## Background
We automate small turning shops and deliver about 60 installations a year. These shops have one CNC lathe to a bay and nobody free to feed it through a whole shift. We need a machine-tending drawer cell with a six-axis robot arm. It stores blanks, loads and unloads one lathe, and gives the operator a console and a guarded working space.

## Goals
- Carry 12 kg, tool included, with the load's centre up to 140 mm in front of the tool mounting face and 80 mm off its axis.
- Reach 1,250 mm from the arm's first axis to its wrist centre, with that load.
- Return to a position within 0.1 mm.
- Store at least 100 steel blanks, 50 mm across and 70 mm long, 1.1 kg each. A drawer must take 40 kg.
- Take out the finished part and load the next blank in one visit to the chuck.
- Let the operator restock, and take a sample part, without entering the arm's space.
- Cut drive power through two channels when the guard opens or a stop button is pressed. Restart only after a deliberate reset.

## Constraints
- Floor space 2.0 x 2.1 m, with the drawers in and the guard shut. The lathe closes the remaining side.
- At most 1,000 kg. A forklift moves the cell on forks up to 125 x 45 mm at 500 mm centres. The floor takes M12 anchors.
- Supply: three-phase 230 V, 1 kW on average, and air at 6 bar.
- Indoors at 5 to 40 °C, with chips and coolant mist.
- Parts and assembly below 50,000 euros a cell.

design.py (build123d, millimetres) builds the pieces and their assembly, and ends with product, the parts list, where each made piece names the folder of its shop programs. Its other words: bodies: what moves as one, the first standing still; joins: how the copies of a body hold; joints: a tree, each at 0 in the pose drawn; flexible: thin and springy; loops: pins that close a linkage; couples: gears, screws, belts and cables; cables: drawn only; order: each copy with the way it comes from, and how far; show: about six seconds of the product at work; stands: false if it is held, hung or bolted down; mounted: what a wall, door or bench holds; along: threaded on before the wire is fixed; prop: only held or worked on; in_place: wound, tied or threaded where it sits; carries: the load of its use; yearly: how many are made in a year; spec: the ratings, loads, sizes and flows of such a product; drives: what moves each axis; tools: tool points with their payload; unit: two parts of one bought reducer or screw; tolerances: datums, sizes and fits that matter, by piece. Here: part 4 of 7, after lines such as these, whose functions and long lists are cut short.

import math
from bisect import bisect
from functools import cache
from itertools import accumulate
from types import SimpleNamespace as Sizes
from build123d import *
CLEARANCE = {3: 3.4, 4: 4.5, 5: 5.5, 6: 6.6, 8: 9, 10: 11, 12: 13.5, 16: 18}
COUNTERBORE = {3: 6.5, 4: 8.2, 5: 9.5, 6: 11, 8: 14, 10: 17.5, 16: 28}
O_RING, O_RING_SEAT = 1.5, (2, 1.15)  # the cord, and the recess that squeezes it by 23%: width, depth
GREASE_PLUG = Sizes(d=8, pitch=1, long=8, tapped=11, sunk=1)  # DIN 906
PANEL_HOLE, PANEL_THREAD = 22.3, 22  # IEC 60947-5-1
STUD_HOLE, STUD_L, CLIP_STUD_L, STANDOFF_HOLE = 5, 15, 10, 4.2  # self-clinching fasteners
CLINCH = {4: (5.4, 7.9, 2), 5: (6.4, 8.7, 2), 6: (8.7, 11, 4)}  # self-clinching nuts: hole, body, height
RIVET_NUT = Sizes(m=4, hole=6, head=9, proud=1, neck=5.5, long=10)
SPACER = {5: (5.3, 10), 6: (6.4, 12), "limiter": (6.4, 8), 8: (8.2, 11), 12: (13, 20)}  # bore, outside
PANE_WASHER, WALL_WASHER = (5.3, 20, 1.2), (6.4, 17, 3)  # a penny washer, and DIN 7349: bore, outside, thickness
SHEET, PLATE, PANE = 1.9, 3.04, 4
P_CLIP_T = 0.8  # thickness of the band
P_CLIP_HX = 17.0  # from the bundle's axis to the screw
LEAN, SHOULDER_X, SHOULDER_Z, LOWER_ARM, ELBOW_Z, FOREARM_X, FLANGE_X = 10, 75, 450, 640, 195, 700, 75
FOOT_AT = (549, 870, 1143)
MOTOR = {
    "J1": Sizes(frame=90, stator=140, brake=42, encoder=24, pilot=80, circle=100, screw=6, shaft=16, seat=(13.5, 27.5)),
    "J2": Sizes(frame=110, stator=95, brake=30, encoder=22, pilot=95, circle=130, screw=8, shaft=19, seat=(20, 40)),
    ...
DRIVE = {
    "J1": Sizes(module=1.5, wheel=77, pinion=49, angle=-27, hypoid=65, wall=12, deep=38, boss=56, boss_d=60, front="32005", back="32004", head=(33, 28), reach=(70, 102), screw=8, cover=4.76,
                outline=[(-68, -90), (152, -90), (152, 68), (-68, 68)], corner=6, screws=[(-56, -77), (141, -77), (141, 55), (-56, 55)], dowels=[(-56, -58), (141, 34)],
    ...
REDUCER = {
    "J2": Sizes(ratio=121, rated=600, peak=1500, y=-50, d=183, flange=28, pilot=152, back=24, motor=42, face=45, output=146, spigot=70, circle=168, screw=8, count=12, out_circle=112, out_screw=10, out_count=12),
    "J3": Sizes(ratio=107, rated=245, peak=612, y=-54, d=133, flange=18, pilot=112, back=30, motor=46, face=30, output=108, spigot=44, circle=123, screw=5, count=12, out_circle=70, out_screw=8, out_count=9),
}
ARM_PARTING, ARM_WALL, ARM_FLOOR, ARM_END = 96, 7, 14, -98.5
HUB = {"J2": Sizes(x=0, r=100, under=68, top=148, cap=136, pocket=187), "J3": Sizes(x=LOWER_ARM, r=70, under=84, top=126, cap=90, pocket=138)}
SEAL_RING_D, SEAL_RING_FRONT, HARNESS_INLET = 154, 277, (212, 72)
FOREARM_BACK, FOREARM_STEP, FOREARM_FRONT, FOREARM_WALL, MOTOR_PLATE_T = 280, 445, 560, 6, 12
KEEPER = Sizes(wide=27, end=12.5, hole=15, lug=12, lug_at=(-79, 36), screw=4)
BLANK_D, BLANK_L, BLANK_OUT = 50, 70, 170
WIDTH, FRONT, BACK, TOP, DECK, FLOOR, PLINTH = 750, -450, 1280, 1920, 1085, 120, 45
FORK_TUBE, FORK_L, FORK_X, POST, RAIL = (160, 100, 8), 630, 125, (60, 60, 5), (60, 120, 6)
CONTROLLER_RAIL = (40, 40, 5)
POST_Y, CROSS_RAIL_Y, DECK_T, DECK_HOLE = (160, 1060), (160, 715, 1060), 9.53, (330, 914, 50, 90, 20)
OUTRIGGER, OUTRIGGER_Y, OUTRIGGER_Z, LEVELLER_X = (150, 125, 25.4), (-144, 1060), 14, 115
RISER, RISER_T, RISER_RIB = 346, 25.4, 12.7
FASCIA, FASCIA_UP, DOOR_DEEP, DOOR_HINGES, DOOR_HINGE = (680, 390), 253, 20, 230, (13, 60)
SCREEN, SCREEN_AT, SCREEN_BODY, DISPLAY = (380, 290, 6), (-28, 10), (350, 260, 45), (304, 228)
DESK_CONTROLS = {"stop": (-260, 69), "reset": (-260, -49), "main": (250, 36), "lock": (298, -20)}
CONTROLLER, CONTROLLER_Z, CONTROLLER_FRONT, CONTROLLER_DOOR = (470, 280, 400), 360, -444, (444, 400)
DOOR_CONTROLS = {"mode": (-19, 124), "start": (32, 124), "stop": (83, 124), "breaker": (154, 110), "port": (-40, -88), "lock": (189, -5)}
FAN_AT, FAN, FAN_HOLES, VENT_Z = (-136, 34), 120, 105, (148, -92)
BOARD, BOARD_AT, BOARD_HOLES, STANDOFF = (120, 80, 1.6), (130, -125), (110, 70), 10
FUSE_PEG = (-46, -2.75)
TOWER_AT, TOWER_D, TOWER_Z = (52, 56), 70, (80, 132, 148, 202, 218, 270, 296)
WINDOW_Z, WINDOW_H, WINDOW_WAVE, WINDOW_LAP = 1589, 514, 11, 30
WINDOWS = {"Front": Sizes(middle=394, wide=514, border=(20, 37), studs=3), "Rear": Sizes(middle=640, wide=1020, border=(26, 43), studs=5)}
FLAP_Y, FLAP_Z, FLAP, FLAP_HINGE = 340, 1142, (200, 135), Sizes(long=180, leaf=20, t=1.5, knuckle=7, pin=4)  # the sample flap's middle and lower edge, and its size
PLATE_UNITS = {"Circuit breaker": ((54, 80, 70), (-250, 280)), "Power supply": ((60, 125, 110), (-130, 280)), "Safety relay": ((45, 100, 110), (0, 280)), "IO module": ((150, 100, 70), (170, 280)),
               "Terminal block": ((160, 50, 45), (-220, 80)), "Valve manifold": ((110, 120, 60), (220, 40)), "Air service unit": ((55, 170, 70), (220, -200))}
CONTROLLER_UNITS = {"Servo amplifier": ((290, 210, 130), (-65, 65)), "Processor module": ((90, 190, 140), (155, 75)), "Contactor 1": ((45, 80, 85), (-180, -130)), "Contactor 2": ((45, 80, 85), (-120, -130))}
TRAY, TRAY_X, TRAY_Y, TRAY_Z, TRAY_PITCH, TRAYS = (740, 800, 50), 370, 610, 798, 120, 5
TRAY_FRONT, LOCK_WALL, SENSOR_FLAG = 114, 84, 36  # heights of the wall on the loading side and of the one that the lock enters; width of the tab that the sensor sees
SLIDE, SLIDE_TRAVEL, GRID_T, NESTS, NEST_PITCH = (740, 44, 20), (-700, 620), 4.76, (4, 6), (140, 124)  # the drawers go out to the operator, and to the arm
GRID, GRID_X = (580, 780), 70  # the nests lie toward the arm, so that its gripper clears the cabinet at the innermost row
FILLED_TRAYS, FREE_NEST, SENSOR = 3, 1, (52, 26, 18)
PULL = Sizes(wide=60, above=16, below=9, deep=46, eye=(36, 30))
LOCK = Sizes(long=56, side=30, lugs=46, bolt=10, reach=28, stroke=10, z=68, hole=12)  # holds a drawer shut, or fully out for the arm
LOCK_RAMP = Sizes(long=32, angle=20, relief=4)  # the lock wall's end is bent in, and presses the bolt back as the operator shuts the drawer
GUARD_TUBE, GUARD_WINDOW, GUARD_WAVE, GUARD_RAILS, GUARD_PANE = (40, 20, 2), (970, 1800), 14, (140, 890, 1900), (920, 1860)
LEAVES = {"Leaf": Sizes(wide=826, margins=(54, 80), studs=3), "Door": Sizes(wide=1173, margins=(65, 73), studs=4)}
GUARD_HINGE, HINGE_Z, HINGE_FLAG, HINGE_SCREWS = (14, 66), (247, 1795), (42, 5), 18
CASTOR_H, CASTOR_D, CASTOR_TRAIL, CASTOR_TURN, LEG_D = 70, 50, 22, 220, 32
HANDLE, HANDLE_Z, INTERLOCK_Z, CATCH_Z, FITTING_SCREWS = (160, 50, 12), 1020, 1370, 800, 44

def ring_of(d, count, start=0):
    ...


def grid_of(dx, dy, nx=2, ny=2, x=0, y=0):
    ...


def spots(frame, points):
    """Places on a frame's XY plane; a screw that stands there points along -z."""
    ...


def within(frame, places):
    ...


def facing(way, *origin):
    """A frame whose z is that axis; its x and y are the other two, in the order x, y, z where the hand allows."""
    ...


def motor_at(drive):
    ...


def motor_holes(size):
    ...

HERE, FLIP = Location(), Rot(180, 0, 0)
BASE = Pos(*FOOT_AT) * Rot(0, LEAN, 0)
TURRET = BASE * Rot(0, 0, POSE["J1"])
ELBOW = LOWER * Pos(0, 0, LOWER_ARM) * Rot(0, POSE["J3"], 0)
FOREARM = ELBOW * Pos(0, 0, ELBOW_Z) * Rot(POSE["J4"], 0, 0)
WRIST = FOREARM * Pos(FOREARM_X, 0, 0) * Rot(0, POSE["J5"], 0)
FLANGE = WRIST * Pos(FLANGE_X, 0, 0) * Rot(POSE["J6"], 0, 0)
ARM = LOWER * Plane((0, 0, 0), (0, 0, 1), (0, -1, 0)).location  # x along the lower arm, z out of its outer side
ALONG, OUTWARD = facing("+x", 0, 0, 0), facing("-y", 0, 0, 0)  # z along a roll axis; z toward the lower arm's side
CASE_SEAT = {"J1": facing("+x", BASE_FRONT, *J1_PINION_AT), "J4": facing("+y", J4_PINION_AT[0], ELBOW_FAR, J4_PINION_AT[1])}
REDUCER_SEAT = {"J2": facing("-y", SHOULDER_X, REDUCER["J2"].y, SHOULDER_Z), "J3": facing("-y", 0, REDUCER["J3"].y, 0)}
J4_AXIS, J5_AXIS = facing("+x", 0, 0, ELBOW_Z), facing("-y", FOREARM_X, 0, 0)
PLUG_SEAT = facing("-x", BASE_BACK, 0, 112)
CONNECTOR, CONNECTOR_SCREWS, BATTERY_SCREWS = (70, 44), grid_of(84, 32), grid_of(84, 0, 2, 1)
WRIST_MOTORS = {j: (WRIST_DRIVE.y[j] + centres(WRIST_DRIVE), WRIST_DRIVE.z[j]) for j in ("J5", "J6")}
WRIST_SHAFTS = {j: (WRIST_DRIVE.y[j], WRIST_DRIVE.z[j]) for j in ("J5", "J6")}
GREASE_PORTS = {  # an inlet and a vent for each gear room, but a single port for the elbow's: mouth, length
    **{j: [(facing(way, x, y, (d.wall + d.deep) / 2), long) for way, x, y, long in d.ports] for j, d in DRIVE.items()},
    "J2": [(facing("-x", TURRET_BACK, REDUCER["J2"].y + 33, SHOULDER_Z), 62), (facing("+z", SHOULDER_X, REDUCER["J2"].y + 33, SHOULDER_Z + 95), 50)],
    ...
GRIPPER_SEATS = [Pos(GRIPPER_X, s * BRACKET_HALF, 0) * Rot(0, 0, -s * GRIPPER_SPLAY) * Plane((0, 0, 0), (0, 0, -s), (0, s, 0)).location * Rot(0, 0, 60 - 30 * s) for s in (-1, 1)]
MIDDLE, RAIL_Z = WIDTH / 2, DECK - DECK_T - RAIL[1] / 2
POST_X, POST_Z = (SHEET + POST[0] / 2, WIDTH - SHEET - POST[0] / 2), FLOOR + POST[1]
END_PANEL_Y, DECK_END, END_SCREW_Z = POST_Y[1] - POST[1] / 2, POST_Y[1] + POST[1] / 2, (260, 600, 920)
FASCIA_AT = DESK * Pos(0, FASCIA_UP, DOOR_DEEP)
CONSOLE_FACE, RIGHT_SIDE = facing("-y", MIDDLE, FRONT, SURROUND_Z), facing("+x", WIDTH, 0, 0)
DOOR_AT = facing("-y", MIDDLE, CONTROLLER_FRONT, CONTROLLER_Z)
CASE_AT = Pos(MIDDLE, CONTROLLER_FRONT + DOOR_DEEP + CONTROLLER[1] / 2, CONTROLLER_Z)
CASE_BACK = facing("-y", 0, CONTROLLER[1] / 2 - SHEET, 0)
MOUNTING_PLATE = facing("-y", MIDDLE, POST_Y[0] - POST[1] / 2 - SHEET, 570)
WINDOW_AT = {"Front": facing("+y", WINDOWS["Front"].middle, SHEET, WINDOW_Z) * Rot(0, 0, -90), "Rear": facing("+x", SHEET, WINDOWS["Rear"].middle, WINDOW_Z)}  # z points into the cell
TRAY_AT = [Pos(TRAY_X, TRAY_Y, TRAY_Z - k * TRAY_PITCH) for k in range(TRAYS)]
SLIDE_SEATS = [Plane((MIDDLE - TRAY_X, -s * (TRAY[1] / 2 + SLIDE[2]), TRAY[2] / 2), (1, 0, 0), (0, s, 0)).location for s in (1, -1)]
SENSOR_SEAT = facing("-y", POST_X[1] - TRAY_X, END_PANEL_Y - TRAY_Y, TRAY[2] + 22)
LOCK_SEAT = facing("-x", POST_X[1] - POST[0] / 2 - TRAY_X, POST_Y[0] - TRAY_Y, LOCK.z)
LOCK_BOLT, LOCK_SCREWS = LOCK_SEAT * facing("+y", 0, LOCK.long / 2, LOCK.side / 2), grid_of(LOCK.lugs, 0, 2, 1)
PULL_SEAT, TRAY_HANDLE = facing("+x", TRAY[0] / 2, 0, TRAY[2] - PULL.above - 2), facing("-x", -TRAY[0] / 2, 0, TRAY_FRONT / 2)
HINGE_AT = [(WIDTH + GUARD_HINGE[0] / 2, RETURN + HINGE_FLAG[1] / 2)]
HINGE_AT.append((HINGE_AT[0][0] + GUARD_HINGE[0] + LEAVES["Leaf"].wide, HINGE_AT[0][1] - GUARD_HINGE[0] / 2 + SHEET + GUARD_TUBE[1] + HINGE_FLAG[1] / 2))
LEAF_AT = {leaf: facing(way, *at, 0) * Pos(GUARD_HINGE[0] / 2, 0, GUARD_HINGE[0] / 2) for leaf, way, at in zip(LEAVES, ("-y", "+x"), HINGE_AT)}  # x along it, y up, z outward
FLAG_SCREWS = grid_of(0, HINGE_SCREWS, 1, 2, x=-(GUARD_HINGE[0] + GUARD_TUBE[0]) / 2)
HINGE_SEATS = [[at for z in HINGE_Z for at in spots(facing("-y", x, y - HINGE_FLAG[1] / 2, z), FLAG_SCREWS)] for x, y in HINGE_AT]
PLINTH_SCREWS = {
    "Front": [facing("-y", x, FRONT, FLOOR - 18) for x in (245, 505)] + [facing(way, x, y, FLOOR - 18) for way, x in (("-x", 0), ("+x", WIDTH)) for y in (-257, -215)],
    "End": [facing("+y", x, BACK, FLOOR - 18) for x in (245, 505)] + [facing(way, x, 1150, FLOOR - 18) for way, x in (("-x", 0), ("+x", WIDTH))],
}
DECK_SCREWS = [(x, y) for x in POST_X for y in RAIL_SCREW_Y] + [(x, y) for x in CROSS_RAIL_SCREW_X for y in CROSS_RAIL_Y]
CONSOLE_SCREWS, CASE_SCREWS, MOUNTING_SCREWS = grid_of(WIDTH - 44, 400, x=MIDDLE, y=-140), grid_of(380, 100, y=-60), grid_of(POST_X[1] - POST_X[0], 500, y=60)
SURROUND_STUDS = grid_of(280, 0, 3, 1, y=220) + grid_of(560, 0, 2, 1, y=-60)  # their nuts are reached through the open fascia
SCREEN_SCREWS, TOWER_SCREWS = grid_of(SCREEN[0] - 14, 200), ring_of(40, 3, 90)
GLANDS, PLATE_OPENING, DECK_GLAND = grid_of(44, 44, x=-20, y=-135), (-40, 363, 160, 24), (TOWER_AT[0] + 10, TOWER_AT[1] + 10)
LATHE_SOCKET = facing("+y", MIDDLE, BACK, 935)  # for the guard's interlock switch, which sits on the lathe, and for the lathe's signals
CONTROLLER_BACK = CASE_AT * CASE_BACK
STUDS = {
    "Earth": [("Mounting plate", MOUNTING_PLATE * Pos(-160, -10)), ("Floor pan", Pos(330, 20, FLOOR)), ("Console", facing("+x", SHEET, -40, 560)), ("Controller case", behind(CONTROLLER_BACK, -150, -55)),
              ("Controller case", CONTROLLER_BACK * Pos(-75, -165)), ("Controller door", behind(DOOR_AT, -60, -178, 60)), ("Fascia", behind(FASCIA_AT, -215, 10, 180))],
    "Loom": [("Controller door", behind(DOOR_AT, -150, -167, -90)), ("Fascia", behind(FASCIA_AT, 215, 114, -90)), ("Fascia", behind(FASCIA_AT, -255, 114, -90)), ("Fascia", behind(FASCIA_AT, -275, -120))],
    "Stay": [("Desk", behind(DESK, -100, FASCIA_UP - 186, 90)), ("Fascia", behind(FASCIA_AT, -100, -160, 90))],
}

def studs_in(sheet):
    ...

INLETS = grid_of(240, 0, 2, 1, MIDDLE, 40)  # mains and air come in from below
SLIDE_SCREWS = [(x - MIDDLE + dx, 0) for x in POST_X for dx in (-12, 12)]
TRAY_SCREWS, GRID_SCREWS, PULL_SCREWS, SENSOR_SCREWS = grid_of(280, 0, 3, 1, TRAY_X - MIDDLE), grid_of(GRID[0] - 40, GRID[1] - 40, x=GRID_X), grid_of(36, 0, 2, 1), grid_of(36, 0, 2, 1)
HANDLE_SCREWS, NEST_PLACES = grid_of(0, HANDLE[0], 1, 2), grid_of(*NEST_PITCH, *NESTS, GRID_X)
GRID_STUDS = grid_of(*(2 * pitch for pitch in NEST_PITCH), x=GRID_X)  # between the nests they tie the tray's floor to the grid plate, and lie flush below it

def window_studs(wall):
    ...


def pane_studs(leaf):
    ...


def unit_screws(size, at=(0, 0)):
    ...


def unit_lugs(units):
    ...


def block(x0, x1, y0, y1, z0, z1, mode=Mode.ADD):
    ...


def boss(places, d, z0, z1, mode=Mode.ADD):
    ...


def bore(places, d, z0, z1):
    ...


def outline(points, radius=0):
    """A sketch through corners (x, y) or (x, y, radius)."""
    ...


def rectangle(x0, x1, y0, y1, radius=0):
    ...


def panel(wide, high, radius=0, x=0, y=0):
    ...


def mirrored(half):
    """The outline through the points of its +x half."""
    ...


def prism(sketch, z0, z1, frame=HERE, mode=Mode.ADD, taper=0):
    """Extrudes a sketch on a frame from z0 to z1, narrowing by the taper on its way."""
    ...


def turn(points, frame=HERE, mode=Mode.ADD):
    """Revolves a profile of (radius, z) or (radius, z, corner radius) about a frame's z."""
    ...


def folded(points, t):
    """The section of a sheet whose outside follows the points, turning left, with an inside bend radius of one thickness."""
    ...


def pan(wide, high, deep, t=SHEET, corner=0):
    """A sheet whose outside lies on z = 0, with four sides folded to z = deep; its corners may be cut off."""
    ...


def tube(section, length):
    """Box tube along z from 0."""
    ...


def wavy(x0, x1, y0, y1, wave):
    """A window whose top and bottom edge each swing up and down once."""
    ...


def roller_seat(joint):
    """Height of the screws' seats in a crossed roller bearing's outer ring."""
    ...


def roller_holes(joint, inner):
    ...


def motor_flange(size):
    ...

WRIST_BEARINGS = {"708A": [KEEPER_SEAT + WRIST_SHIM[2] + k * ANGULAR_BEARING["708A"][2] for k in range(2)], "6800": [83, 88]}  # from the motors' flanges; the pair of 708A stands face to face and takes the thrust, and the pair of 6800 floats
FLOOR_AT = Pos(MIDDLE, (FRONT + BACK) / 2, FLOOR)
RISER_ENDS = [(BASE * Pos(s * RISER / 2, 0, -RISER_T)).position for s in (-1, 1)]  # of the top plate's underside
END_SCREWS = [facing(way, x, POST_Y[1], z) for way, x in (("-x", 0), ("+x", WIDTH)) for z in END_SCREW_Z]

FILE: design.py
@cache
def make_flap_hinge(fixed):
    """One leaf of a butt hinge of five knuckles, along z; the fixed one has the pin."""
    h, r = FLAP_HINGE, FLAP_HINGE.knuckle / 2
    step = h.long / 5
    with BuildPart() as leaf:
        block(r - h.t, r, 0, -h.leaf if fixed else h.leaf, -h.long / 2, h.long / 2)
        bore([HERE], h.knuckle + 0.6, -h.long / 2, h.long / 2)
        for k in range(not fixed, 5, 2):
            z0, z1 = k * step - h.long / 2 + 0.1 * (not fixed), (k + 1) * step - h.long / 2 - 0.1 * (not fixed)
            boss([HERE], h.knuckle, z0, z1)
            block(r - h.t, r, 0, -h.knuckle if fixed else h.knuckle, z0, z1)
        boss([HERE], h.pin + 0.1 * (not fixed), -h.long / 2, h.long / 2, Mode.ADD if fixed else Mode.SUBTRACT)
    return leaf.part


@cache
def make_window_sheet(wall, frame):
    """A window's pane, or the frame that holds it."""
    w, t = WINDOWS[wall], SHEET if frame else PANE
    x, y = w.wide / 2 - w.border[0], WINDOW_H / 2 - w.border[1]
    with BuildPart() as sheet:
        prism(panel(w.wide + 2 * WINDOW_LAP, WINDOW_H + 2 * WINDOW_LAP, 15), 0, t)
        bore(spots(HERE, window_studs(wall)), CLEARANCE[5] if frame else 7, 0, t)
        if frame:
            prism(wavy(-x, x, -y, y, WINDOW_WAVE), 0, t, mode=Mode.SUBTRACT)
    return sheet.part


def make_front_pane():
    return make_window_sheet("Front", False)


def make_rear_pane():
    return make_window_sheet("Rear", False)


def make_front_window_frame():
    return make_window_sheet("Front", True)


def make_rear_window_frame():
    return make_window_sheet("Rear", True)


def bayonet(z, mode):
    """The lugs by which a tier locks into the one below, drawn as a full ring"""
    turn([(0, z), (8, z), (8, z - 2), (10, z - 2), (10, z - 4), (0, z - 4)], mode=mode)


@cache
def make_tower_base():
    with BuildPart() as base:
        turn([(6, 4), (10, 4), (10, 0), (34, 0), (34, 6), (27, 10), (13, TOWER_Z[0] - 6), (13, TOWER_Z[0]), (6, TOWER_Z[0])])
        bore(spots(HERE, TOWER_SCREWS), 4, 0, 10)
        bayonet(TOWER_Z[0], Mode.SUBTRACT)
    return base.part


@cache
def make_tower_tier(k):
    with BuildPart() as tier:
        boss([HERE], TOWER_D + 2 * (k % 2), 0, TOWER_Z[k + 1] - TOWER_Z[k])
        fillet(tier.edges().filter_by(GeomType.CIRCLE), 2)
        bayonet(0, Mode.ADD)
        if k + 2 < len(TOWER_Z):
            bayonet(TOWER_Z[k + 1] - TOWER_Z[k], Mode.SUBTRACT)
    return tier.part


# ---------------------------------------------------------------- fascia and controller


@cache
def make_fascia():
    with BuildPart() as fascia:
        pan(*FASCIA, -DOOR_DEEP)
        prism(panel(SCREEN_BODY[0] + 2, SCREEN_BODY[1] + 2, 4, *SCREEN_AT), -SHEET, 0, mode=Mode.SUBTRACT)
        bore(spots(Pos(*SCREEN_AT), SCREEN_SCREWS), CLEARANCE[4], -SHEET, 0)
        bore(spots(HERE, DESK_CONTROLS.values()), PANEL_HOLE, -SHEET, 0)
        bore(within(FASCIA_AT, studs_in("Fascia")), STUD_HOLE, -SHEET, 0)
    return fascia.part


@cache
def make_panel_pc():
    with BuildPart() as pc:
        prism(panel(*SCREEN[:2], 6), 0, SCREEN[2])
        chamfer(pc.edges().group_by(Axis.Z)[-1], 1.5)
        prism(panel(*SCREEN_BODY[:2], 4), -SCREEN_BODY[2], 0)
        prism(panel(DISPLAY[0] + 3, DISPLAY[1] + 3), SCREEN[2] - 3, SCREEN[2], mode=Mode.SUBTRACT)
        bore(spots(HERE, SCREEN_SCREWS), 4, 0, SCREEN[2] - 1)
    return pc.part


@cache
def make_display():
    with BuildPart() as display:
        prism(panel(*DISPLAY), SCREEN[2] - 3, SCREEN[2] - 1)
    return display.part


@cache
def make_panel_device(collar, high, deep=45, square=False, through=0):
    """A device for the 22.3 mm panel hole of IEC 60947-5-1: its collar, its thread and the contacts behind it."""
    with BuildPart() as device:
        if square:
            prism(panel(collar, collar, 4), 0, high)
        else:
            boss([HERE], collar, 0, high)
        chamfer(device.edges().group_by(Axis.Z)[-1], 1)
        boss([HERE], PANEL_THREAD, -16, 0)
        boss([HERE], PANEL_THREAD - 3, -deep, -15)
        if through:
            bore([HERE], through, -deep, high)
    return device.part


@cache
def make_mushroom():
    with BuildPart() as head:
        turn([(0, 0), (9, 0), (9, 9), (20, 9, 1.5), (20, 28, 9), (0, 28)])
    return head.part


@cache
def make_knob(d, high, grip=0):
    with BuildPart() as knob:
        turn([(0, 0), (d / 2, 0), (d / 2, high, 1.5), (0, high)])
        if grip:
            prism(panel(0.28 * d, 1.1 * d, 0.1 * d), 0, high + grip, taper=3)
    return knob.part


@cache
def make_lock_cam():
    grip = DOOR_DEEP + SHEET
    with BuildPart() as plug:
        boss([HERE], 12.9, -grip, 3)
        prism(rectangle(-9, 35, -8, 8, 6), -grip - 2, -grip)
        block(-1, 1, -4, 4, -2, 3, Mode.SUBTRACT)
    return plug.part


@cache
def make_hinge_half(size, fixed, flag=False):
    """Half of a lift-off barrel hinge. The fixed one has the pin, and a weld pad on +y or a flag on -x; the other has its pad on +x."""
    r, long = size[0] / 2, size[1] / 2
    with BuildPart() as half:
        if fixed:
            turn([(0, -long), (r - 0.5, -long, 3), (r - 0.5, 0), (r / 2, 0), (r / 2, long - 9, 1), (0, long - 9)])
        else:
            turn([(r / 2 + 0.05, 0), (r - 0.5, 0), (r - 0.5, long, 3), (0, long), (0, long - 8), (r / 2 + 0.05, long - 8)])
            block(r - 2, r, -2, 2, 4, long - 4)
        if flag:
            prism(outline([(0, -18), (0, -1), (-r - 1, -1), (-r - 1, 18), (-HINGE_FLAG[0], 18), (-HINGE_FLAG[0], -18)]), -HINGE_FLAG[1] / 2, HINGE_FLAG[1] / 2, OUTWARD)
            bore(spots(OUTWARD, FLAG_SCREWS), 5, -HINGE_FLAG[1] / 2, HINGE_FLAG[1] / 2)
        elif fixed:
            block(-2, 2, r - 2, r, 4 - long, -4)
    return half.part


LID_SCREWS = [facing(way, s * CONTROLLER[0] / 2, y, CONTROLLER[2] / 2 - 18) for way, s in (("-x", -1), ("+x", 1)) for y in (-100, 100)]


@cache
def make_controller_case():
    x, y, z = (size / 2 for size in CONTROLLER)
    with BuildPart() as case:
        prism(folded([(x - 25, -y), (x, -y), (x, y), (-x, y), (-x, -y), (25 - x, -y)], SHEET), SHEET - z, z - 2 * SHEET)
        bore(spots(CASE_BACK, unit_lugs(CONTROLLER_UNITS)) + LID_SCREWS, CLINCH[4][0], -SHEET, 0)
        bore(within(CASE_AT, studs_in("Controller case")), STUD_HOLE, -SHEET, 0)
        bore(spots(CASE_BACK * Pos(*BOARD_AT), grid_of(*BOARD_HOLES)), STANDOFF_HOLE, -SHEET, 0)
        bore(spots(CASE_BACK, GLANDS), PANEL_HOLE, -SHEET, 0)
    return case.part


@cache
def make_controller_floor():
    with BuildPart() as floor:
        prism(panel(*CONTROLLER[:2], 2 * SHEET), 0, SHEET)
        bore(spots(HERE, CASE_SCREWS), CLEARANCE[6], 0, SHEET)
    return floor.part


@cache
def make_controller_lid():
    x, y, z = CONTROLLER[0] / 2 + SHEET, CONTROLLER[1] / 2, CONTROLLER[2] / 2
    with BuildPart() as lid:
        prism(folded([(x, z - 30), (x, z), (-x, z), (-x, z - 30)], SHEET), -y, y, OUTWARD)
        bore(LID_SCREWS, CLEARANCE[5], 0, 2 * SHEET)
    return lid.part


@cache
def make_controller_door():
    with BuildPart() as door:
        pan(*CONTROLLER_DOOR, -DOOR_DEEP)
        with BuildSketch(mode=Mode.PRIVATE) as grille:
            for r in range(58, 20, -9):
                Circle(r)
                Circle(r - 6.5, mode=Mode.SUBTRACT)
            for a in (-45, 45):
                Rectangle(FAN, 4, rotation=a, mode=Mode.SUBTRACT)
        prism(grille.sketch, -SHEET, 0, Pos(*FAN_AT), Mode.SUBTRACT)
        with Locations(*[(x, y, -SHEET / 2) for z in VENT_Z for x, y in grid_of(7, 0, 19, 1, FAN_AT[0], z)]):
            Box(4, 40, SHEET, mode=Mode.SUBTRACT)
        bore(spots(Pos(*FAN_AT), grid_of(FAN_HOLES, FAN_HOLES)), CLEARANCE[4], -SHEET, 0)
        bore(spots(HERE, DOOR_CONTROLS.values()), PANEL_HOLE, -SHEET, 0)
        bore(within(DOOR_AT, studs_in("Controller door")), STUD_HOLE, -SHEET, 0)
    return door.part


SWITCH_PLATE_T = 1.52


@cache
def make_switch_plate():
    with BuildPart() as plate:
        prism(outline([(-48, 68), (198, 68), (198, 152), (116, 152), (116, 172), (-48, 172)], 2), 0, SWITCH_PLATE_T)
        bore([Pos(*DOOR_CONTROLS[name]) for name in ("mode", "start", "stop", "breaker")], PANEL_HOLE, 0, SWITCH_PLATE_T)
    return plate.part


@cache
def make_fan_frame():
    with BuildPart() as frame:
        prism(panel(FAN, FAN, 6), -25, 0)
        bore([HERE], FAN - 4, -25, 0)
        boss([HERE], 42, -25, -22)
        for a in (45, 135):
            prism(panel(FAN, 5), -25, -22, Rot(0, 0, a))
        bore(spots(HERE, grid_of(FAN_HOLES, FAN_HOLES)), 4, -25, 0)
    return frame.part


@cache
def make_fan_rotor():
    with BuildPart() as rotor:
        boss([HERE], 42, -22, -2)
        with Locations(*[Rot(0, 0, k * 360 / 7) * Pos(36, 0, -12) * Rot(32, 0, 0) for k in range(7)]):
            Box(38, 28, 1.5)
    return rotor.part


@cache
def make_unit(size):
    """An electrical or air unit on two screw lugs, with a step for its terminals above and below."""
    wide, high, deep = size
    with BuildPart() as unit:
        prism(panel(wide, high), 0, 0.7 * deep)
        prism(panel(wide, 0.6 * high, 2), 0, deep)
        prism(panel(20, high + 32, 5), 0, 2)
        bore(spots(HERE, unit_screws(size)), CLEARANCE[5], 0, 2)
    return unit.part


@cache
def make_stop_board():
    with BuildPart() as board:
        prism(panel(*BOARD[:2]), 0, BOARD[2])
        bore(spots(HERE, grid_of(*BOARD_HOLES)), 3.2, 0, BOARD[2])
        bore([Pos(*FUSE_PEG)], 2.7, 0, BOARD[2])
    return board.part


@cache
def make_mounting_plate():
    with BuildPart() as plate:
        prism(panel(WIDTH - 30, 770, 5), -SHEET, 0)
        prism(panel(*PLATE_OPENING[2:], 10, *PLATE_OPENING[:2]), -SHEET, 0, mode=Mode.SUBTRACT)
        bore(spots(HERE, MOUNTING_SCREWS), 7, -SHEET, 0)
        bore(within(MOUNTING_PLATE, studs_in("Mounting plate")), STUD_HOLE, -SHEET, 0)
        bore(spots(HERE, unit_lugs(PLATE_UNITS)), CLINCH[4][0], -SHEET, 0)
    return plate.part


@cache
def make_battery_box():
    with BuildPart() as box:
        prism(panel(68, 76, 6), 0, 38)
        chamfer(box.edges().group_by(Axis.Z)[-1], 2)
        prism(panel(98, 18, 6), 0, 3)
        bore(spots(HERE, BATTERY_SCREWS), CLEARANCE[4], 0, 3)
    return box.part


@cache
def make_base_connector():
    with BuildPart() as hood:
        prism(panel(*CONNECTOR, 5), 0, 52)
        chamfer(hood.edges().group_by(Axis.Z)[-1], 3)
        prism(panel(CONNECTOR[0] + 26, CONNECTOR[1], 5), 0, 3)
        prism(panel(CONNECTOR[0] - 10, CONNECTOR[1] - 10, 3), -14, 0)
        bore(spots(HERE, CONNECTOR_SCREWS), CLEARANCE[4], 0, 3)
    return hood.part


# ---------------------------------------------------------------- drawers


@cache
def make_slide_rail(member):
    """One of the three members of a two-way slide; its balls and end stops lie inside it."""
    long, high, deep = SLIDE
    h, shift = high / 2, TRAY_X - MIDDLE
    channel = [(h, 0), (h, 9.5), (h - 6, 9.5), (h - 6, 7.5), (h - 2, 7.5), (h - 2, 2)]
    beam = [(h - 2.05, 5), (h - 2.05, 7.45), (h - 6.5, 7.45), (h - 6.5, 9.55), (h - 1, 9.55)]
    section, x0, x1 = {"cabinet": (channel, -long / 2, long / 2), "middle": (beam + [(y, deep - z) for y, z in beam[::-1]], -long / 2, long / 2),
                       "drawer": ([(y, deep - z) for y, z in channel], shift - TRAY[0] / 2, shift + TRAY[0] / 2)}[member]
    with BuildPart() as rail:
        prism(mirrored(section), x0, x1, ALONG)
        bore(spots(HERE, SLIDE_SCREWS), CLEARANCE[5] if member == "cabinet" else 11, 0, deep)
        if member == "drawer":
            boss(spots(HERE, TRAY_SCREWS), 8, deep - 4, deep)
            bore(spots(HERE, TRAY_SCREWS), 5, 0, deep)
    return rail.part


@cache
def make_tray():
    x, y = TRAY[0] / 2, TRAY[1] / 2
    knee, slant = x - LOCK_RAMP.long, math.radians(LOCK_RAMP.angle)
    root, tip = knee - LOCK_RAMP.relief, (knee + LOCK_RAMP.long * math.cos(slant), LOCK_RAMP.long * math.sin(slant) - y)
    with BuildPart() as tray:
        pan(*TRAY)
        block(-x, SHEET - x, 3 * SHEET - y, y - 3 * SHEET, TRAY[2], TRAY_FRONT)  # the drawer's front, which closes the loading side
        block(3 * SHEET - x, root, -y, SHEET - y, TRAY[2], LOCK_WALL)
        prism(folded([(root, -y), (knee, -y), tip], SHEET), TRAY[2] + LOCK_RAMP.relief, LOCK_WALL)
        block(x - 3 * SHEET - SENSOR_FLAG, x - 3 * SHEET, y - SHEET, y, TRAY[2], LOCK_WALL)
        bore([Pos(-out, 0) * LOCK_BOLT for out in (0, SLIDE_TRAVEL[1])], LOCK.hole, 0, LOCK.reach)
        bore([at for side in SLIDE_SEATS for at in spots(side, TRAY_SCREWS)], CLEARANCE[6], SLIDE[2], SLIDE[2] + SHEET)
        bore(spots(HERE, GRID_SCREWS), CLINCH[4][0], 0, SHEET)
        bore(spots(HERE, GRID_STUDS), STUD_HOLE, 0, SHEET)
        bore(spots(PULL_SEAT, PULL_SCREWS), CLINCH[4][0], -SHEET, 0)
        bore(spots(TRAY_HANDLE, HANDLE_SCREWS), CLEARANCE[6], -SHEET, 0)
    return tray.part


@cache
def make_grid_plate():
    with BuildPart() as grid:
        prism(panel(*GRID, 10, GRID_X), 0, GRID_T)
        bore(spots(HERE, NEST_PLACES), BLANK_D + 1, 0, GRID_T)
        bore(spots(HERE, GRID_SCREWS + GRID_STUDS), CLEARANCE[5], 0, GRID_T)
    return grid.part


@cache
def make_drawer_pull():
    """An angle with an eye, which takes the hook of the arm's tool."""
    with BuildPart() as pull:
        prism(folded([(-PULL.below, 0), (PULL.above, 0), (PULL.above, PULL.deep)], PLATE), -PULL.wide / 2, PULL.wide / 2, ALONG)
        prism(panel(*PULL.eye, 4, 0, PULL.deep - 6 - PULL.eye[1] / 2), -PULL.above, 0, OUTWARD, Mode.SUBTRACT)
        bore(spots(HERE, PULL_SCREWS), CLEARANCE[4], 0, PLATE)
    return pull.part


@cache
def make_drawer_sensor():
    with BuildPart() as sensor:
        prism(panel(*SENSOR[:2], 3), 0, SENSOR[2])
        bore(spots(HERE, SENSOR_SCREWS), CLEARANCE[4], 0, SENSOR[2])
        bore(spots(HERE, SENSOR_SCREWS), COUNTERBORE[4], SENSOR[2] - 5, SENSOR[2])
    return sensor.part


@cache
def make_lock_body():
    """A spring pushes its bolt out along z; the coil draws it back."""
    r = LOCK.side / 2
    with BuildPart() as lock:
        prism(panel(LOCK.side, LOCK.side, 2), -LOCK.long, 0)
        prism(panel(LOCK.lugs + 12, 20, 4), 0, 3, LOCK_BOLT.inverse() * LOCK_SEAT)
        bore(within(LOCK_BOLT, spots(LOCK_SEAT, LOCK_SCREWS)), CLEARANCE[4], 0, 3)
        bore([HERE], LOCK.bolt + 0.1, -2 * r, 0)
        bore([HERE], LOCK.bolt + 4.1, -2 * r - LOCK.stroke, -r)
    return lock.part

@cache
def make_lock_bolt():
    r, head = LOCK.bolt / 2, LOCK.side / 2
    with BuildPart() as bolt:
        turn([(0, -2 * head), (r + 2, -2 * head), (r + 2, -head), (r, -head), (r, LOCK.reach - 2), (r - 2, LOCK.reach), (0, LOCK.reach)])
    return bolt.part


@cache
def make_handle():
    long, high, d = HANDLE
    with BuildPart() as handle:
        with BuildLine():
            FilletPolyline((0, -long / 2, 0), (0, -long / 2, high), (0, long / 2, high), (0, long / 2, 0), radius=18)
        with BuildSketch(Plane((0, -long / 2, 0))):
            Circle(d / 2)
        sweep()
        bore(spots(HERE, HANDLE_SCREWS), 6, 0, 14)
    return handle.part


# ---------------------------------------------------------------- guard


def guard_post_at(leaf, far):
    x = LEAVES[leaf].wide - GUARD_TUBE[0] / 2 if far else GUARD_TUBE[0] / 2
    return LEAF_AT[leaf] * Pos(x, FLOOR, -SHEET - GUARD_TUBE[1] / 2) * Rot(-90, 0, 0)


DOOR_HANDLE = LEAF_AT["Door"] * Pos(LEAVES["Door"].wide - GUARD_TUBE[0] / 2, HANDLE_Z, 0)
DOOR_FITTINGS = [LEAF_AT["Door"] * Pos(LEAVES["Door"].wide, z, -SHEET - GUARD_TUBE[1] / 2) * Rot(0, 90, 0) for z in (INTERLOCK_Z, CATCH_Z)]
FITTING_HOLES = grid_of(0, FITTING_SCREWS, 1, 2)
THROUGH_POST = {"Leaf": (HINGE_SEATS[1], 5), "Door": (spots(DOOR_HANDLE * FLIP, HANDLE_SCREWS), 6)}  # screws that pass the far post in spacers


@cache
def make_guard_post(leaf=None):
    """The far post of a leaf, or without a leaf the one at its hinges."""
    with BuildPart() as post:
        tube(GUARD_TUBE, TOP - FLOOR)
        if leaf:
            bore(within(guard_post_at(leaf, True), THROUGH_POST[leaf][0]), SPACER[THROUGH_POST[leaf][1]][1] + 0.5, 0, SHEET + GUARD_TUBE[1])
        if leaf == "Door":
            bore(within(guard_post_at(leaf, True), [s for at in DOOR_FITTINGS for s in spots(at, FITTING_HOLES)]), RIVET_NUT.hole, -GUARD_TUBE[2], 0)
    return post.part


@cache
def make_guard_rail(leaf):
    with BuildPart() as rail:
        tube(GUARD_TUBE, LEAVES[leaf].wide - 2 * GUARD_TUBE[0])
    return rail.part


@cache
def make_guard_skin(leaf):
    g = LEAVES[leaf]
    with BuildPart() as skin:
        block(0, g.wide, FLOOR, TOP, -SHEET, 0)
        prism(wavy(g.margins[0], g.wide - g.margins[1], *GUARD_WINDOW, GUARD_WAVE), -SHEET, 0, mode=Mode.SUBTRACT)
        bore(within(LEAF_AT[leaf], THROUGH_POST[leaf][0]), CLEARANCE[THROUGH_POST[leaf][1]], 0, SHEET + GUARD_TUBE[1])
        bore(spots(HERE, pane_studs(leaf)), STUD_HOLE, -SHEET, 0)
    return skin.part


@cache
def make_guard_pane(leaf):
    with BuildPart() as pane:
        prism(rectangle(GUARD_TUBE[0] + 5, LEAVES[leaf].wide - GUARD_TUBE[0] - 5, *GUARD_PANE, 8), 0, PANE)
        bore(spots(HERE, pane_studs(leaf)), 7, 0, PANE)
    return pane.part


def make_hinge_post():
    return make_guard_post()


def make_leaf_post():
    return make_guard_post("Leaf")


def make_door_post():
    return make_guard_post("Door")


def make_leaf_rail():
    return make_guard_rail("Leaf")


def make_door_rail():
    return make_guard_rail("Door")


def make_leaf_skin():
    return make_guard_skin("Leaf")


def make_door_skin():
    return make_guard_skin("Door")


def make_leaf_pane():
    return make_guard_pane("Leaf")


def make_door_pane():
    return make_guard_pane("Door")


@cache
def make_castor_leg():
    with BuildPart() as leg:
        boss([HERE], LEG_D, 0, FLOOR - CASTOR_H)
        bore([HERE], 10, 0, 22)
    return leg.part


CASTOR_AXLE = facing("+y", CASTOR_TRAIL, 0, CASTOR_D / 2 - CASTOR_H)


@cache
def make_castor_head():
    with BuildPart() as head:
        turn([(0, 15), (4, 15), (5, 14), (5, 0), (18, 0, 2), (18, -4), (6, -4), (6, -6.2), (8.5, -6.2), (8.5, -8), (0, -8)])
    return head.part


@cache
def make_castor_fork():
    z = CASTOR_AXLE.position.Z
    with BuildPart() as fork:
        boss([HERE], 36, -6.1, -4.1)
        block(-12, 12, -13, 13, -6.1, -4.1)
        for y in (-13, 11):
            prism(outline([(-12, -5), (12, -5), (CASTOR_TRAIL + 12, z - 8, 7), (CASTOR_TRAIL - 8, z - 8, 7)]), y, y + 2, OUTWARD)
        boss([CASTOR_AXLE], 6, -15, 15)
        bore([HERE], 12.1, -7, 0)
    return fork.part


@cache
def make_castor_wheel():
    r = CASTOR_D / 2
    with BuildPart() as wheel:
        turn([(3.05, -10.9), (7, -10.9), (7, -5), (r - 7, -5), (r - 7, -9), (r, -9, 3.5), (r, 9, 3.5), (r - 7, 9), (r - 7, 5), (7, 5), (7, 10.9), (3.05, 10.9)], CASTOR_AXLE)
    return wheel.part


@cache
def make_door_fitting(reach):
    """The interlock's tongue or the magnetic catch, on the door's free edge; the switch and the catch's plate are fixed to the lathe on site."""
    with BuildPart() as fitting:
        prism(panel(18, FITTING_SCREWS + 20, 3), 0, 4)
        prism(panel(18, FITTING_SCREWS - 14, 3), 0, reach)
        bore(spots(HERE, FITTING_HOLES), CLEARANCE[4], 0, 4)
    return fitting.part


# ---------------------------------------------------------------- where every copy stands

CAP, BUTTON, SUNK = "ISO4762", "ISO7380", "ISO10642"
SCREWS = {  # those of the arm and the tool, and the shaft nuts, go in with medium thread lock; the flat faces round a gear room get flange sealant
    "Foot screw": (CAP, 16, 45), "J1 bearing screw": (CAP, 8, 30), "J1 ring screw": (CAP, 8, 25), "Table screw": (CAP, 8, 55), "Turret screw": (CAP, 8, 25),
    "J1 motor screw": (CAP, 6, 20), "J1 stop screw": (CAP, 12, 40), "J1 case screw": (CAP, 8, 45), "J1 cover screw": (SUNK, 4, 12), "Connector plate screw": (CAP, 5, 12), "Connector screw": (BUTTON, 4, 8), "Battery box screw": (BUTTON, 4, 8),
    "J2 motor screw": (CAP, 8, 25), "J2 reducer screw": (CAP, 8, 45), "J2 output screw": (CAP, 10, 30), "Hood screw": (CAP, 5, 45), "Hub cap screw": (CAP, 6, 20), "Harness clamp screw": (CAP, 6, 20),
    "J3 motor screw": (CAP, 6, 20), "J3 reducer screw": (CAP, 5, 30), "J3 output screw": (CAP, 8, 25),
    "J4 motor screw": (CAP, 5, 16), "J4 case screw": (CAP, 6, 40), "J4 cover screw": (SUNK, 4, 12), "J4 bearing screw": (CAP, 5, 20), "Seal ring screw": (CAP, 4, 25),
    "Forearm screw": (CAP, 5, 80), "J4 bath screw": (BUTTON, 5, 12), "Bell cover screw": (BUTTON, 4, 10), "Wrist motor screw": (CAP, 4, 16), "Wrist outer screw": (CAP, 6, 45), "Wrist inner screw": (CAP, 6, 35), "Wrist keeper screw, thread lock": (CAP, KEEPER.screw, 16),
    "J5 bearing screw": (CAP, 4, 16), "J5 hub screw": (CAP, 4, 40), "J5 cover screw": (SUNK, 4, 12), "J6 cap screw": (BUTTON, 3, 20),
    "Flange screw": (CAP, 4, 20), "Gripper screw": (CAP, 6, 45), "Finger screw": (CAP, 5, 25), "Hook screw": (CAP, 5, 16), "Pusher screw": (CAP, 5, 25),
    "Deck screw": (SUNK, 6, 16), "Wall screw": (CAP, 6, 12), "Console screw": (BUTTON, 6, 10), "Plinth screw": (BUTTON, 5, 8), "End panel screw": (BUTTON, 5, 8),
    "Flap handle screw": (BUTTON, 6, 12), "Tower screw": (BUTTON, 4, 10), "Screen screw": (BUTTON, 4, 6), "Mounting plate screw": (BUTTON, 5, 8), "Unit screw": (BUTTON, 4, 6),
    "Controller screw": (CAP, 5, 8), "Controller unit screw": (BUTTON, 4, 6), "Controller lid screw": (BUTTON, 4, 6), "Board screw": (CAP, 3, 6), "Fan screw": (BUTTON, 4, 12),
    "Slide screw": (BUTTON, 5, 8), "Tray screw": (BUTTON, 5, 6), "Grid screw": (BUTTON, 4, 10), "Pull screw": (BUTTON, 4, 8), "Tray handle screw": (BUTTON, 6, 12), "Sensor screw": (CAP, 4, 20), "Lock screw": (CAP, 4, 8),
    "Cabinet hinge screw": (BUTTON, 5, 8), "Leaf hinge screw": (BUTTON, 5, 30), "Door handle screw": (BUTTON, 6, 30), "Door fitting screw": (BUTTON, 4, 16),
}


def at_height(frame, z, flipped=False):
    return frame * Pos(0, 0, z) * (FLIP if flipped else HERE)


def heads(frame, points, z=0, flipped=False):
    return [at_height(at, z, flipped) for at in spots(frame, points)]


CASE = {"J1": BASE * CASE_SEAT["J1"], "J4": ELBOW * CASE_SEAT["J4"]}
MOUNT = {"J2": TURRET * REDUCER_SEAT["J2"], "J3": ELBOW * REDUCER_SEAT["J3"]}
OUTPUT = {j: ARM * Pos(HUB[j].x, 0, -REDUCER[j].y) for j in REDUCER}
J4_FIXED, J4_ROLLS, J5_FIXED, J5_ROLLS, J6_FIXED, J6_ROLLS = ELBOW * J4_AXIS, FOREARM * ALONG, FOREARM * J5_AXIS, WRIST * OUTWARD, WRIST * ALONG, FLANGE * Pos(-FLANGE_X, 0, 0) * ALONG
WRIST_PLATE = at_height(J4_ROLLS, FOREARM_FRONT)
MOTOR_AT = {**{j: CASE[j] * Pos(*motor_at(DRIVE[j])) for j in DRIVE}, **{j: at_height(MOUNT[j], -REDUCER[j].motor) for j in REDUCER}, **{j: WRIST_PLATE * Pos(*p) for j, p in WRIST_MOTORS.items()}}
ROTOR_AT = {j: at * Rot(0, 0, DRIVE[j].angle if j in DRIVE else 0) for j, at in MOTOR_AT.items()}  # each pinion shows a gap to its wheel's tooth
SHAFT_AT = {**{j: CASE[j] * Rot(0, 0, DRIVE[j].angle) for j in DRIVE}, **{j: WRIST_PLATE * Pos(*p) * Rot(0, 0, 180) for j, p in WRIST_SHAFTS.items()}}
GRIPPER_AT = [FLANGE * at for at in GRIPPER_SEATS]
CONNECTOR_PLATE, INLET = BASE * PLUG_SEAT, ELBOW * facing("-y", HARNESS_INLET[0], REDUCER["J3"].y, HARNESS_INLET[1])
CASTOR_AT = {leaf: Pos(*tuple(guard_post_at(leaf, True).position)[:2], CASTOR_H) * Rot(0, 0, CASTOR_TURN) for leaf in LEAVES}
DESK_AT, DOOR_SPOT = {name: FASCIA_AT * Pos(*p) for name, p in DESK_CONTROLS.items()}, {name: DOOR_AT * Pos(*p) for name, p in DOOR_CONTROLS.items()}
SWITCH_AT = {name: at_height(DOOR_SPOT[name], SWITCH_PLATE_T) for name in ("mode", "start", "stop", "breaker")}
LEGEND_T, PANEL_NUT = 1, (27, 6)


def kind(joint):
    return joint if joint in MOTOR else "Wrist"


def motor_size(joint):
    return joint if joint in MOTOR else "wrist"


def motors(*joints):
    size, name = motor_size(joints[0]), kind(joints[0])
    return {**{f"{name} motor {part}": [MOTOR_AT[j] for j in joints] for part in ("stator", "brake", "encoder")}, f"{name} motor O-ring": [at_height(MOTOR_AT[j], O_RING_SEAT[1] / 2) for j in joints],
            f"{name} motor screw": [at for j in joints for at in heads(MOTOR_AT[j], motor_holes(size), -motor_flange(size), True)]}


def rotor(joint):
    at, (low, high) = ROTOR_AT[joint], MOTOR[motor_size(joint)].seat
    gear = {f"{joint} reducer input": [MOUNT[joint]]} if joint in REDUCER else {f"{kind(joint)} pinion": [at_height(at, low)], f"{kind(joint)} pinion circlip": [at_height(at, high + 0.05)]}
    return {f"{kind(joint)} motor rotor": [at], **gear}


def shaft_bearings(joint, ring):
    if joint in DRIVE:
        return {f"{joint} front bearing {ring}": [at_height(CASE[joint], -DRIVE[joint].boss)], f"{joint} back bearing {ring}": [at_height(CASE[joint], DRIVE[joint].wall, True)]}
    joints = [joint] if joint in WRIST_SHAFTS else WRIST_SHAFTS
    return {f"Wrist front bearing {ring}": [at_height(SHAFT_AT[j], z) for j in joints for z in WRIST_BEARINGS["6800"]],
            f"Wrist back bearing {ring}": [at_height(SHAFT_AT[j], WRIST_BEARINGS["708A"][1], flipped) for j in joints for flipped in (True, False)]}


def pinion_shaft(joint):
    at, name, (low, high) = SHAFT_AT[joint], kind(joint), MOTOR[motor_size(joint)].seat
    spacer, nut = (at, at_height(at, high)) if joint in DRIVE else (at_height(at, high), at_height(at, low, True))
    return {f"{joint} hypoid pinion": [at], **shaft_bearings(joint, "inner ring"), f"{name} wheel spacer": [spacer], f"{name} wheel": [at_height(at, low)], f"{name} wheel nut": [nut]}


def diamond(frame, dowels):
    (x0, y0), (x, y) = dowels
    return frame * Pos(x, y) * Rot(0, 0, math.degrees(math.atan2(y - y0, x - x0)))


def grease_plugs(room, frame):
    return {f"{room.capitalize()} grease plug": [at_height(frame * mouth, -GREASE_PLUG.sunk) for mouth, _ in GREASE_PORTS[room]]}


def gear_case(joint):
    d, at = DRIVE[joint], CASE[joint]
    return {f"{joint} gear case": [at], **motors(joint), **shaft_bearings(joint, "outer ring"), **grease_plugs(joint, at),
            f"{joint} case dowel": heads(at, d.dowels[:1], -8), f"{joint} case screw": heads(at, d.screws, d.deep - d.screw - 1),
            f"{joint} gear cover": [at_height(at, d.deep)], f"{joint} cover screw": heads(at, d.cover_screws, d.deep + d.cover)}


def reducer(joint, casting):
    r = REDUCER[joint]
    return {f"{joint} reducer case": [MOUNT[joint]], f"{joint} reducer screw": heads(MOUNT[joint], ring_of(r.circle, r.count), r.flange), **motors(joint), **grease_plugs(joint, casting)}


def output(joint):
    r = REDUCER[joint]
    return {f"{joint} reducer output": [OUTPUT[joint]], f"{joint} output screw": heads(OUTPUT[joint], ring_of(r.out_circle, r.out_count), r.face + ARM_FLOOR), f"{joint} cap": [ARM * Pos(HUB[joint].x, 0)]}


def main_bearing(joint, frame, z):
    return {f"{joint} bearing outer ring": [at_height(frame, z)], f"{joint} bearing screw": heads(frame, roller_holes(joint, False), z + roller_seat(joint))}


def nuts_behind(places, t=SHEET):
    return [at_height(at, -t, True) for at in places]


def door_hinges(frame, wide):
    return [frame * Pos(-(wide + DOOR_HINGE[0]) / 2, s * DOOR_HINGES / 2, DOOR_HINGE[0] / 2 - DOOR_DEEP) * Rot(-90, 0, 0) for s in (-1, 1)]


def window(wall):
    at = WINDOW_AT[wall]
    return {f"{wall} wall": [HERE], f"{wall} pane": [at], f"{wall} window frame": [at_height(at, PANE)],
            f"{wall} window stud": heads(at, window_studs(wall), -SHEET), f"{wall} window nut": heads(at, window_studs(wall), PANE + SHEET)}


def stop_button(name, at):
    return {f"{name} legend": [at], f"{name} body": [at_height(at, LEGEND_T)], f"{name} head": [at_height(at, LEGEND_T + 11)]}


CLIP_ON_STUD = Rot(0, 0, 180) * Pos(-P_CLIP_HX, 0)
STUD_STACK = {"Earth": {"terminal": HERE, "washer": Pos(0, 0, 1), "nut": Pos(0, 0, 1.6)}, "Stay": {"eye": HERE, "nut": Pos(0, 0, 1)},
              "Loom": {"clip": CLIP_ON_STUD, "clip liner": CLIP_ON_STUD, "nut": Pos(0, 0, 2 * P_CLIP_T + 0.2) * Rot(0, 0, 30)}}


def body_of(sheet):
    return "fascia" if sheet == "Fascia" else "cabinet"


def studs(body):
    """A body's flush studs, and what each carries."""
    ours = {use: [(sheet, at) for sheet, at in places if body_of(sheet) == body] for use, places in STUDS.items()}
    return {**{f"{use} stud": [at_height(at, -PLATE if sheet == "Floor pan" else -SHEET) for sheet, at in ours[use]] for use in STUDS},
            **{f"{use} {part}": [at * on for _, at in ours[use]] for use, stack in STUD_STACK.items() for part, on in stack.items()}}


def drawer(k):
    at = TRAY_AT[k]
    return {"Slide drawer rail": [at * side for side in SLIDE_SEATS], "Tray": [at], "Tray screw": [p for side in SLIDE_SEATS for p in heads(at * side, TRAY_SCREWS, SLIDE[2] + SHEET)],
            "Grid plate": [at_height(at, SHEET)], "Grid screw": heads(at, GRID_SCREWS, SHEET + GRID_T), "Drawer pull": [at * PULL_SEAT], "Pull screw": heads(at * PULL_SEAT, PULL_SCREWS, PLATE),
            "Grid stud": spots(at, GRID_STUDS), "Grid nut": heads(at, GRID_STUDS, SHEET + GRID_T), "Grid clinch nut": heads(at, GRID_SCREWS, 0, True), "Pull clinch nut": nuts_behind(spots(at * PULL_SEAT, PULL_SCREWS)),
            "Tray handle": [at * TRAY_HANDLE], "Tray handle screw": heads(at * TRAY_HANDLE, HANDLE_SCREWS, -SHEET, True),
            "Blank": heads(at, [p for p in NEST_PLACES if k < FILLED_TRAYS and (k or p != NEST_PLACES[FREE_NEST])], SHEET)}


def guard(leaf, k):
    at, studs = LEAF_AT[leaf], pane_studs(leaf)
    return {f"{leaf} skin": [at], "Hinge post": [guard_post_at(leaf, False)], f"{leaf} post": [guard_post_at(leaf, True)],
            f"{leaf} rail": [at * Plane((GUARD_TUBE[0], z, -SHEET - GUARD_TUBE[1] / 2), (0, 1, 0), (1, 0, 0)).location for z in GUARD_RAILS],
            "Guard hinge socket": [Pos(*HINGE_AT[k], z) * Rot(0, 0, 90 * k) for z in HINGE_Z], "Castor leg": [CASTOR_AT[leaf]], "Castor head": [CASTOR_AT[leaf]],
            f"{leaf} stud": heads(at, studs, 0, True), f"{leaf} pane": [at_height(at, -SHEET - PANE)],
            f"{leaf} washer": heads(at, studs, -SHEET - PANE, True), f"{leaf} nut": heads(at, studs, -SHEET - PANE - PANE_WASHER[2], True)}


BODIES = {
    "cabinet": {
        "Fork tube": [facing("-y", x, y, FLOOR - PLATE - FORK_TUBE[1] / 2) for x in (FORK_X, WIDTH - FORK_X) for y in (FRONT + 10 + FORK_L, BACK - 10)],
        "Outrigger": (outriggers := [Pos(MIDDLE + s * (MIDDLE - FORK_X + FORK_TUBE[0] / 2), y, OUTRIGGER_Z) * Rot(0, 0, 90 - 90 * s) for s in (-1, 1) for y in OUTRIGGER_Y]),
        "Levelling foot": [at * Pos(LEVELLER_X, 0, -OUTRIGGER_Z) for at in outriggers],
        "Floor pan": [FLOOR_AT], "Floor gland": (inlets := heads(HERE, INLETS, FLOOR - PLATE, True)), "Floor gland nut": nuts_behind(inlets, PLATE),
        "Console clinch nut": nuts_behind(heads(HERE, CONSOLE_SCREWS, FLOOR, True)), "Plinth clinch nut": nuts_behind(PLINTH_SCREWS["Front"] + PLINTH_SCREWS["End"], SHEET + PLATE),
        "Sill": [facing("+x", SHEET, y, FLOOR + POST[1] / 2) for y in POST_Y],
        "Side sill": [facing("-y", x, END_PANEL_Y, FLOOR + POST[1] / 2) for x in POST_X],
        "Controller rail": [Pos(CASE_AT.position.X + x, CASE_AT.position.Y - CONTROLLER[1] / 2, FLOOR + CONTROLLER_RAIL[0] / 2) * facing("+y", 0, 0, 0) for x, y in CASE_SCREWS[::2]],
        "Front post": [Pos(x, POST_Y[0], POST_Z) * Rot(0, 0, 180) for x in POST_X],
        "Rear post": [Pos(x, POST_Y[1], POST_Z) for x in POST_X],
        "Side rail": [facing("-y", x, POST_Y[1] + POST[1] / 2, RAIL_Z) for x in POST_X],
        "Cross rail": [facing("+x", POST_X[0] + RAIL[0] / 2, y, RAIL_Z) for y in CROSS_RAIL_Y],
        "Slide cabinet rail": (slides := [at * side for at in TRAY_AT for side in SLIDE_SEATS]),
        "Slide screw": [p for at in slides for p in heads(at, SLIDE_SCREWS, 2)],
        "Drawer sensor": [at * SENSOR_SEAT for at in TRAY_AT],
        "Sensor screw": [p for at in TRAY_AT for p in heads(at * SENSOR_SEAT, SENSOR_SCREWS, SENSOR[2] - 5)],
        "Drawer lock body": [at * LOCK_BOLT for at in TRAY_AT], "Lock screw": [p for at in TRAY_AT for p in heads(at * LOCK_SEAT, LOCK_SCREWS, 3)],
        "Deck": [Pos(0, 0, DECK)],
        "Deck screw": heads(HERE, DECK_SCREWS, DECK),
        "Deck trim": [Pos(*DECK_HOLE[:2], DECK)], "Deck gland": [Pos(*DECK_GLAND, DECK)], "Deck gland nut": nuts_behind([Pos(*DECK_GLAND, DECK)], DECK_T),
        "Riser wedge": [facing("-y", RISER_ENDS[0].X, FOOT_AT[1] + s * (RISER - RISER_RIB) / 2, DECK) for s in (-1, 1)],
        "Riser back": [facing("+x", RISER_ENDS[0].X, FOOT_AT[1], DECK)],
        "Riser plate": [BASE],
        "Front plinth": [HERE], "End plinth": [HERE], "Plinth screw": PLINTH_SCREWS["Front"] + PLINTH_SCREWS["End"],
        "Loading panel": [HERE], "End panel": [HERE], "End cap": [HERE], "End panel screw": END_SCREWS, "Lathe socket": [LATHE_SOCKET], "Lathe socket nut": nuts_behind([LATHE_SOCKET]),
        "Mounting plate": [MOUNTING_PLATE], "Mounting plate screw": spots(MOUNTING_PLATE, MOUNTING_SCREWS),
        "Plate trim": [MOUNTING_PLATE * Pos(*PLATE_OPENING[:2])], **studs("cabinet"),
        **{name: [MOUNTING_PLATE * Pos(*at)] for name, (size, at) in PLATE_UNITS.items()},
        "Unit screw": heads(MOUNTING_PLATE, unit_lugs(PLATE_UNITS), 2), "Unit clinch nut": nuts_behind(spots(MOUNTING_PLATE, unit_lugs(PLATE_UNITS))),
        "Controller case": [CASE_AT], "Controller floor": [at_height(CASE_AT, -CONTROLLER[2] / 2)], "Controller lid": [CASE_AT],
        "Controller screw": heads(CASE_AT, CASE_SCREWS, SHEET - CONTROLLER[2] / 2), "Controller lid screw": [at_height(CASE_AT * at, SHEET) for at in LID_SCREWS],
        **{name: [CONTROLLER_BACK * Pos(*at)] for name, (size, at) in CONTROLLER_UNITS.items()},
        "Controller unit screw": heads(CONTROLLER_BACK, unit_lugs(CONTROLLER_UNITS), 2), "Controller clinch nut": nuts_behind(spots(CONTROLLER_BACK, unit_lugs(CONTROLLER_UNITS)) + [CASE_AT * at for at in LID_SCREWS]),
        "Board standoff": heads(CONTROLLER_BACK * Pos(*BOARD_AT), grid_of(*BOARD_HOLES), -SHEET),
        "Stop board": [CONTROLLER_BACK * Pos(*BOARD_AT, STANDOFF - SHEET)],
        "Board screw": heads(CONTROLLER_BACK * Pos(*BOARD_AT), grid_of(*BOARD_HOLES), STANDOFF - SHEET + BOARD[2]),
        "Cable gland": (glands := heads(CONTROLLER_BACK, GLANDS, -SHEET, True)), "Gland nut": nuts_behind(glands),
        "Controller door": [DOOR_AT], "Switch plate": [DOOR_AT],
        "Door hinge pin": door_hinges(DOOR_AT, CONTROLLER_DOOR[0]), "Door hinge socket": door_hinges(DOOR_AT, CONTROLLER_DOOR[0]),
        "Fan frame": [DOOR_AT * Pos(*FAN_AT, -SHEET)], "Fan rotor": [DOOR_AT * Pos(*FAN_AT, -SHEET)], "Fan screw": spots(DOOR_AT * Pos(*FAN_AT), grid_of(FAN_HOLES, FAN_HOLES)),
        "Mode switch body": [SWITCH_AT["mode"]], "Mode switch knob": [at_height(SWITCH_AT["mode"], 11)], "Start button body": [SWITCH_AT["start"]], "Start button cap": [at_height(SWITCH_AT["start"], 11)],
        **stop_button("Controller stop", SWITCH_AT["stop"]), "Isolator body": [SWITCH_AT["breaker"]], "Isolator knob": [at_height(SWITCH_AT["breaker"], 12)], "Service port": [DOOR_SPOT["port"]],
        "Door lock barrel": [DOOR_SPOT["lock"]], "Door lock cam": [DOOR_SPOT["lock"]], "Door device nut": nuts_behind(DOOR_SPOT.values()),
        "Console": [HERE], "Desk": [HERE], "Console screw": heads(HERE, CONSOLE_SCREWS, FLOOR - PLATE, True), "Fascia hinge pin": door_hinges(FASCIA_AT, FASCIA[0]),
        "Surround": [CONSOLE_FACE], "Surround stud": heads(CONSOLE_FACE, SURROUND_STUDS, SHEET, True),
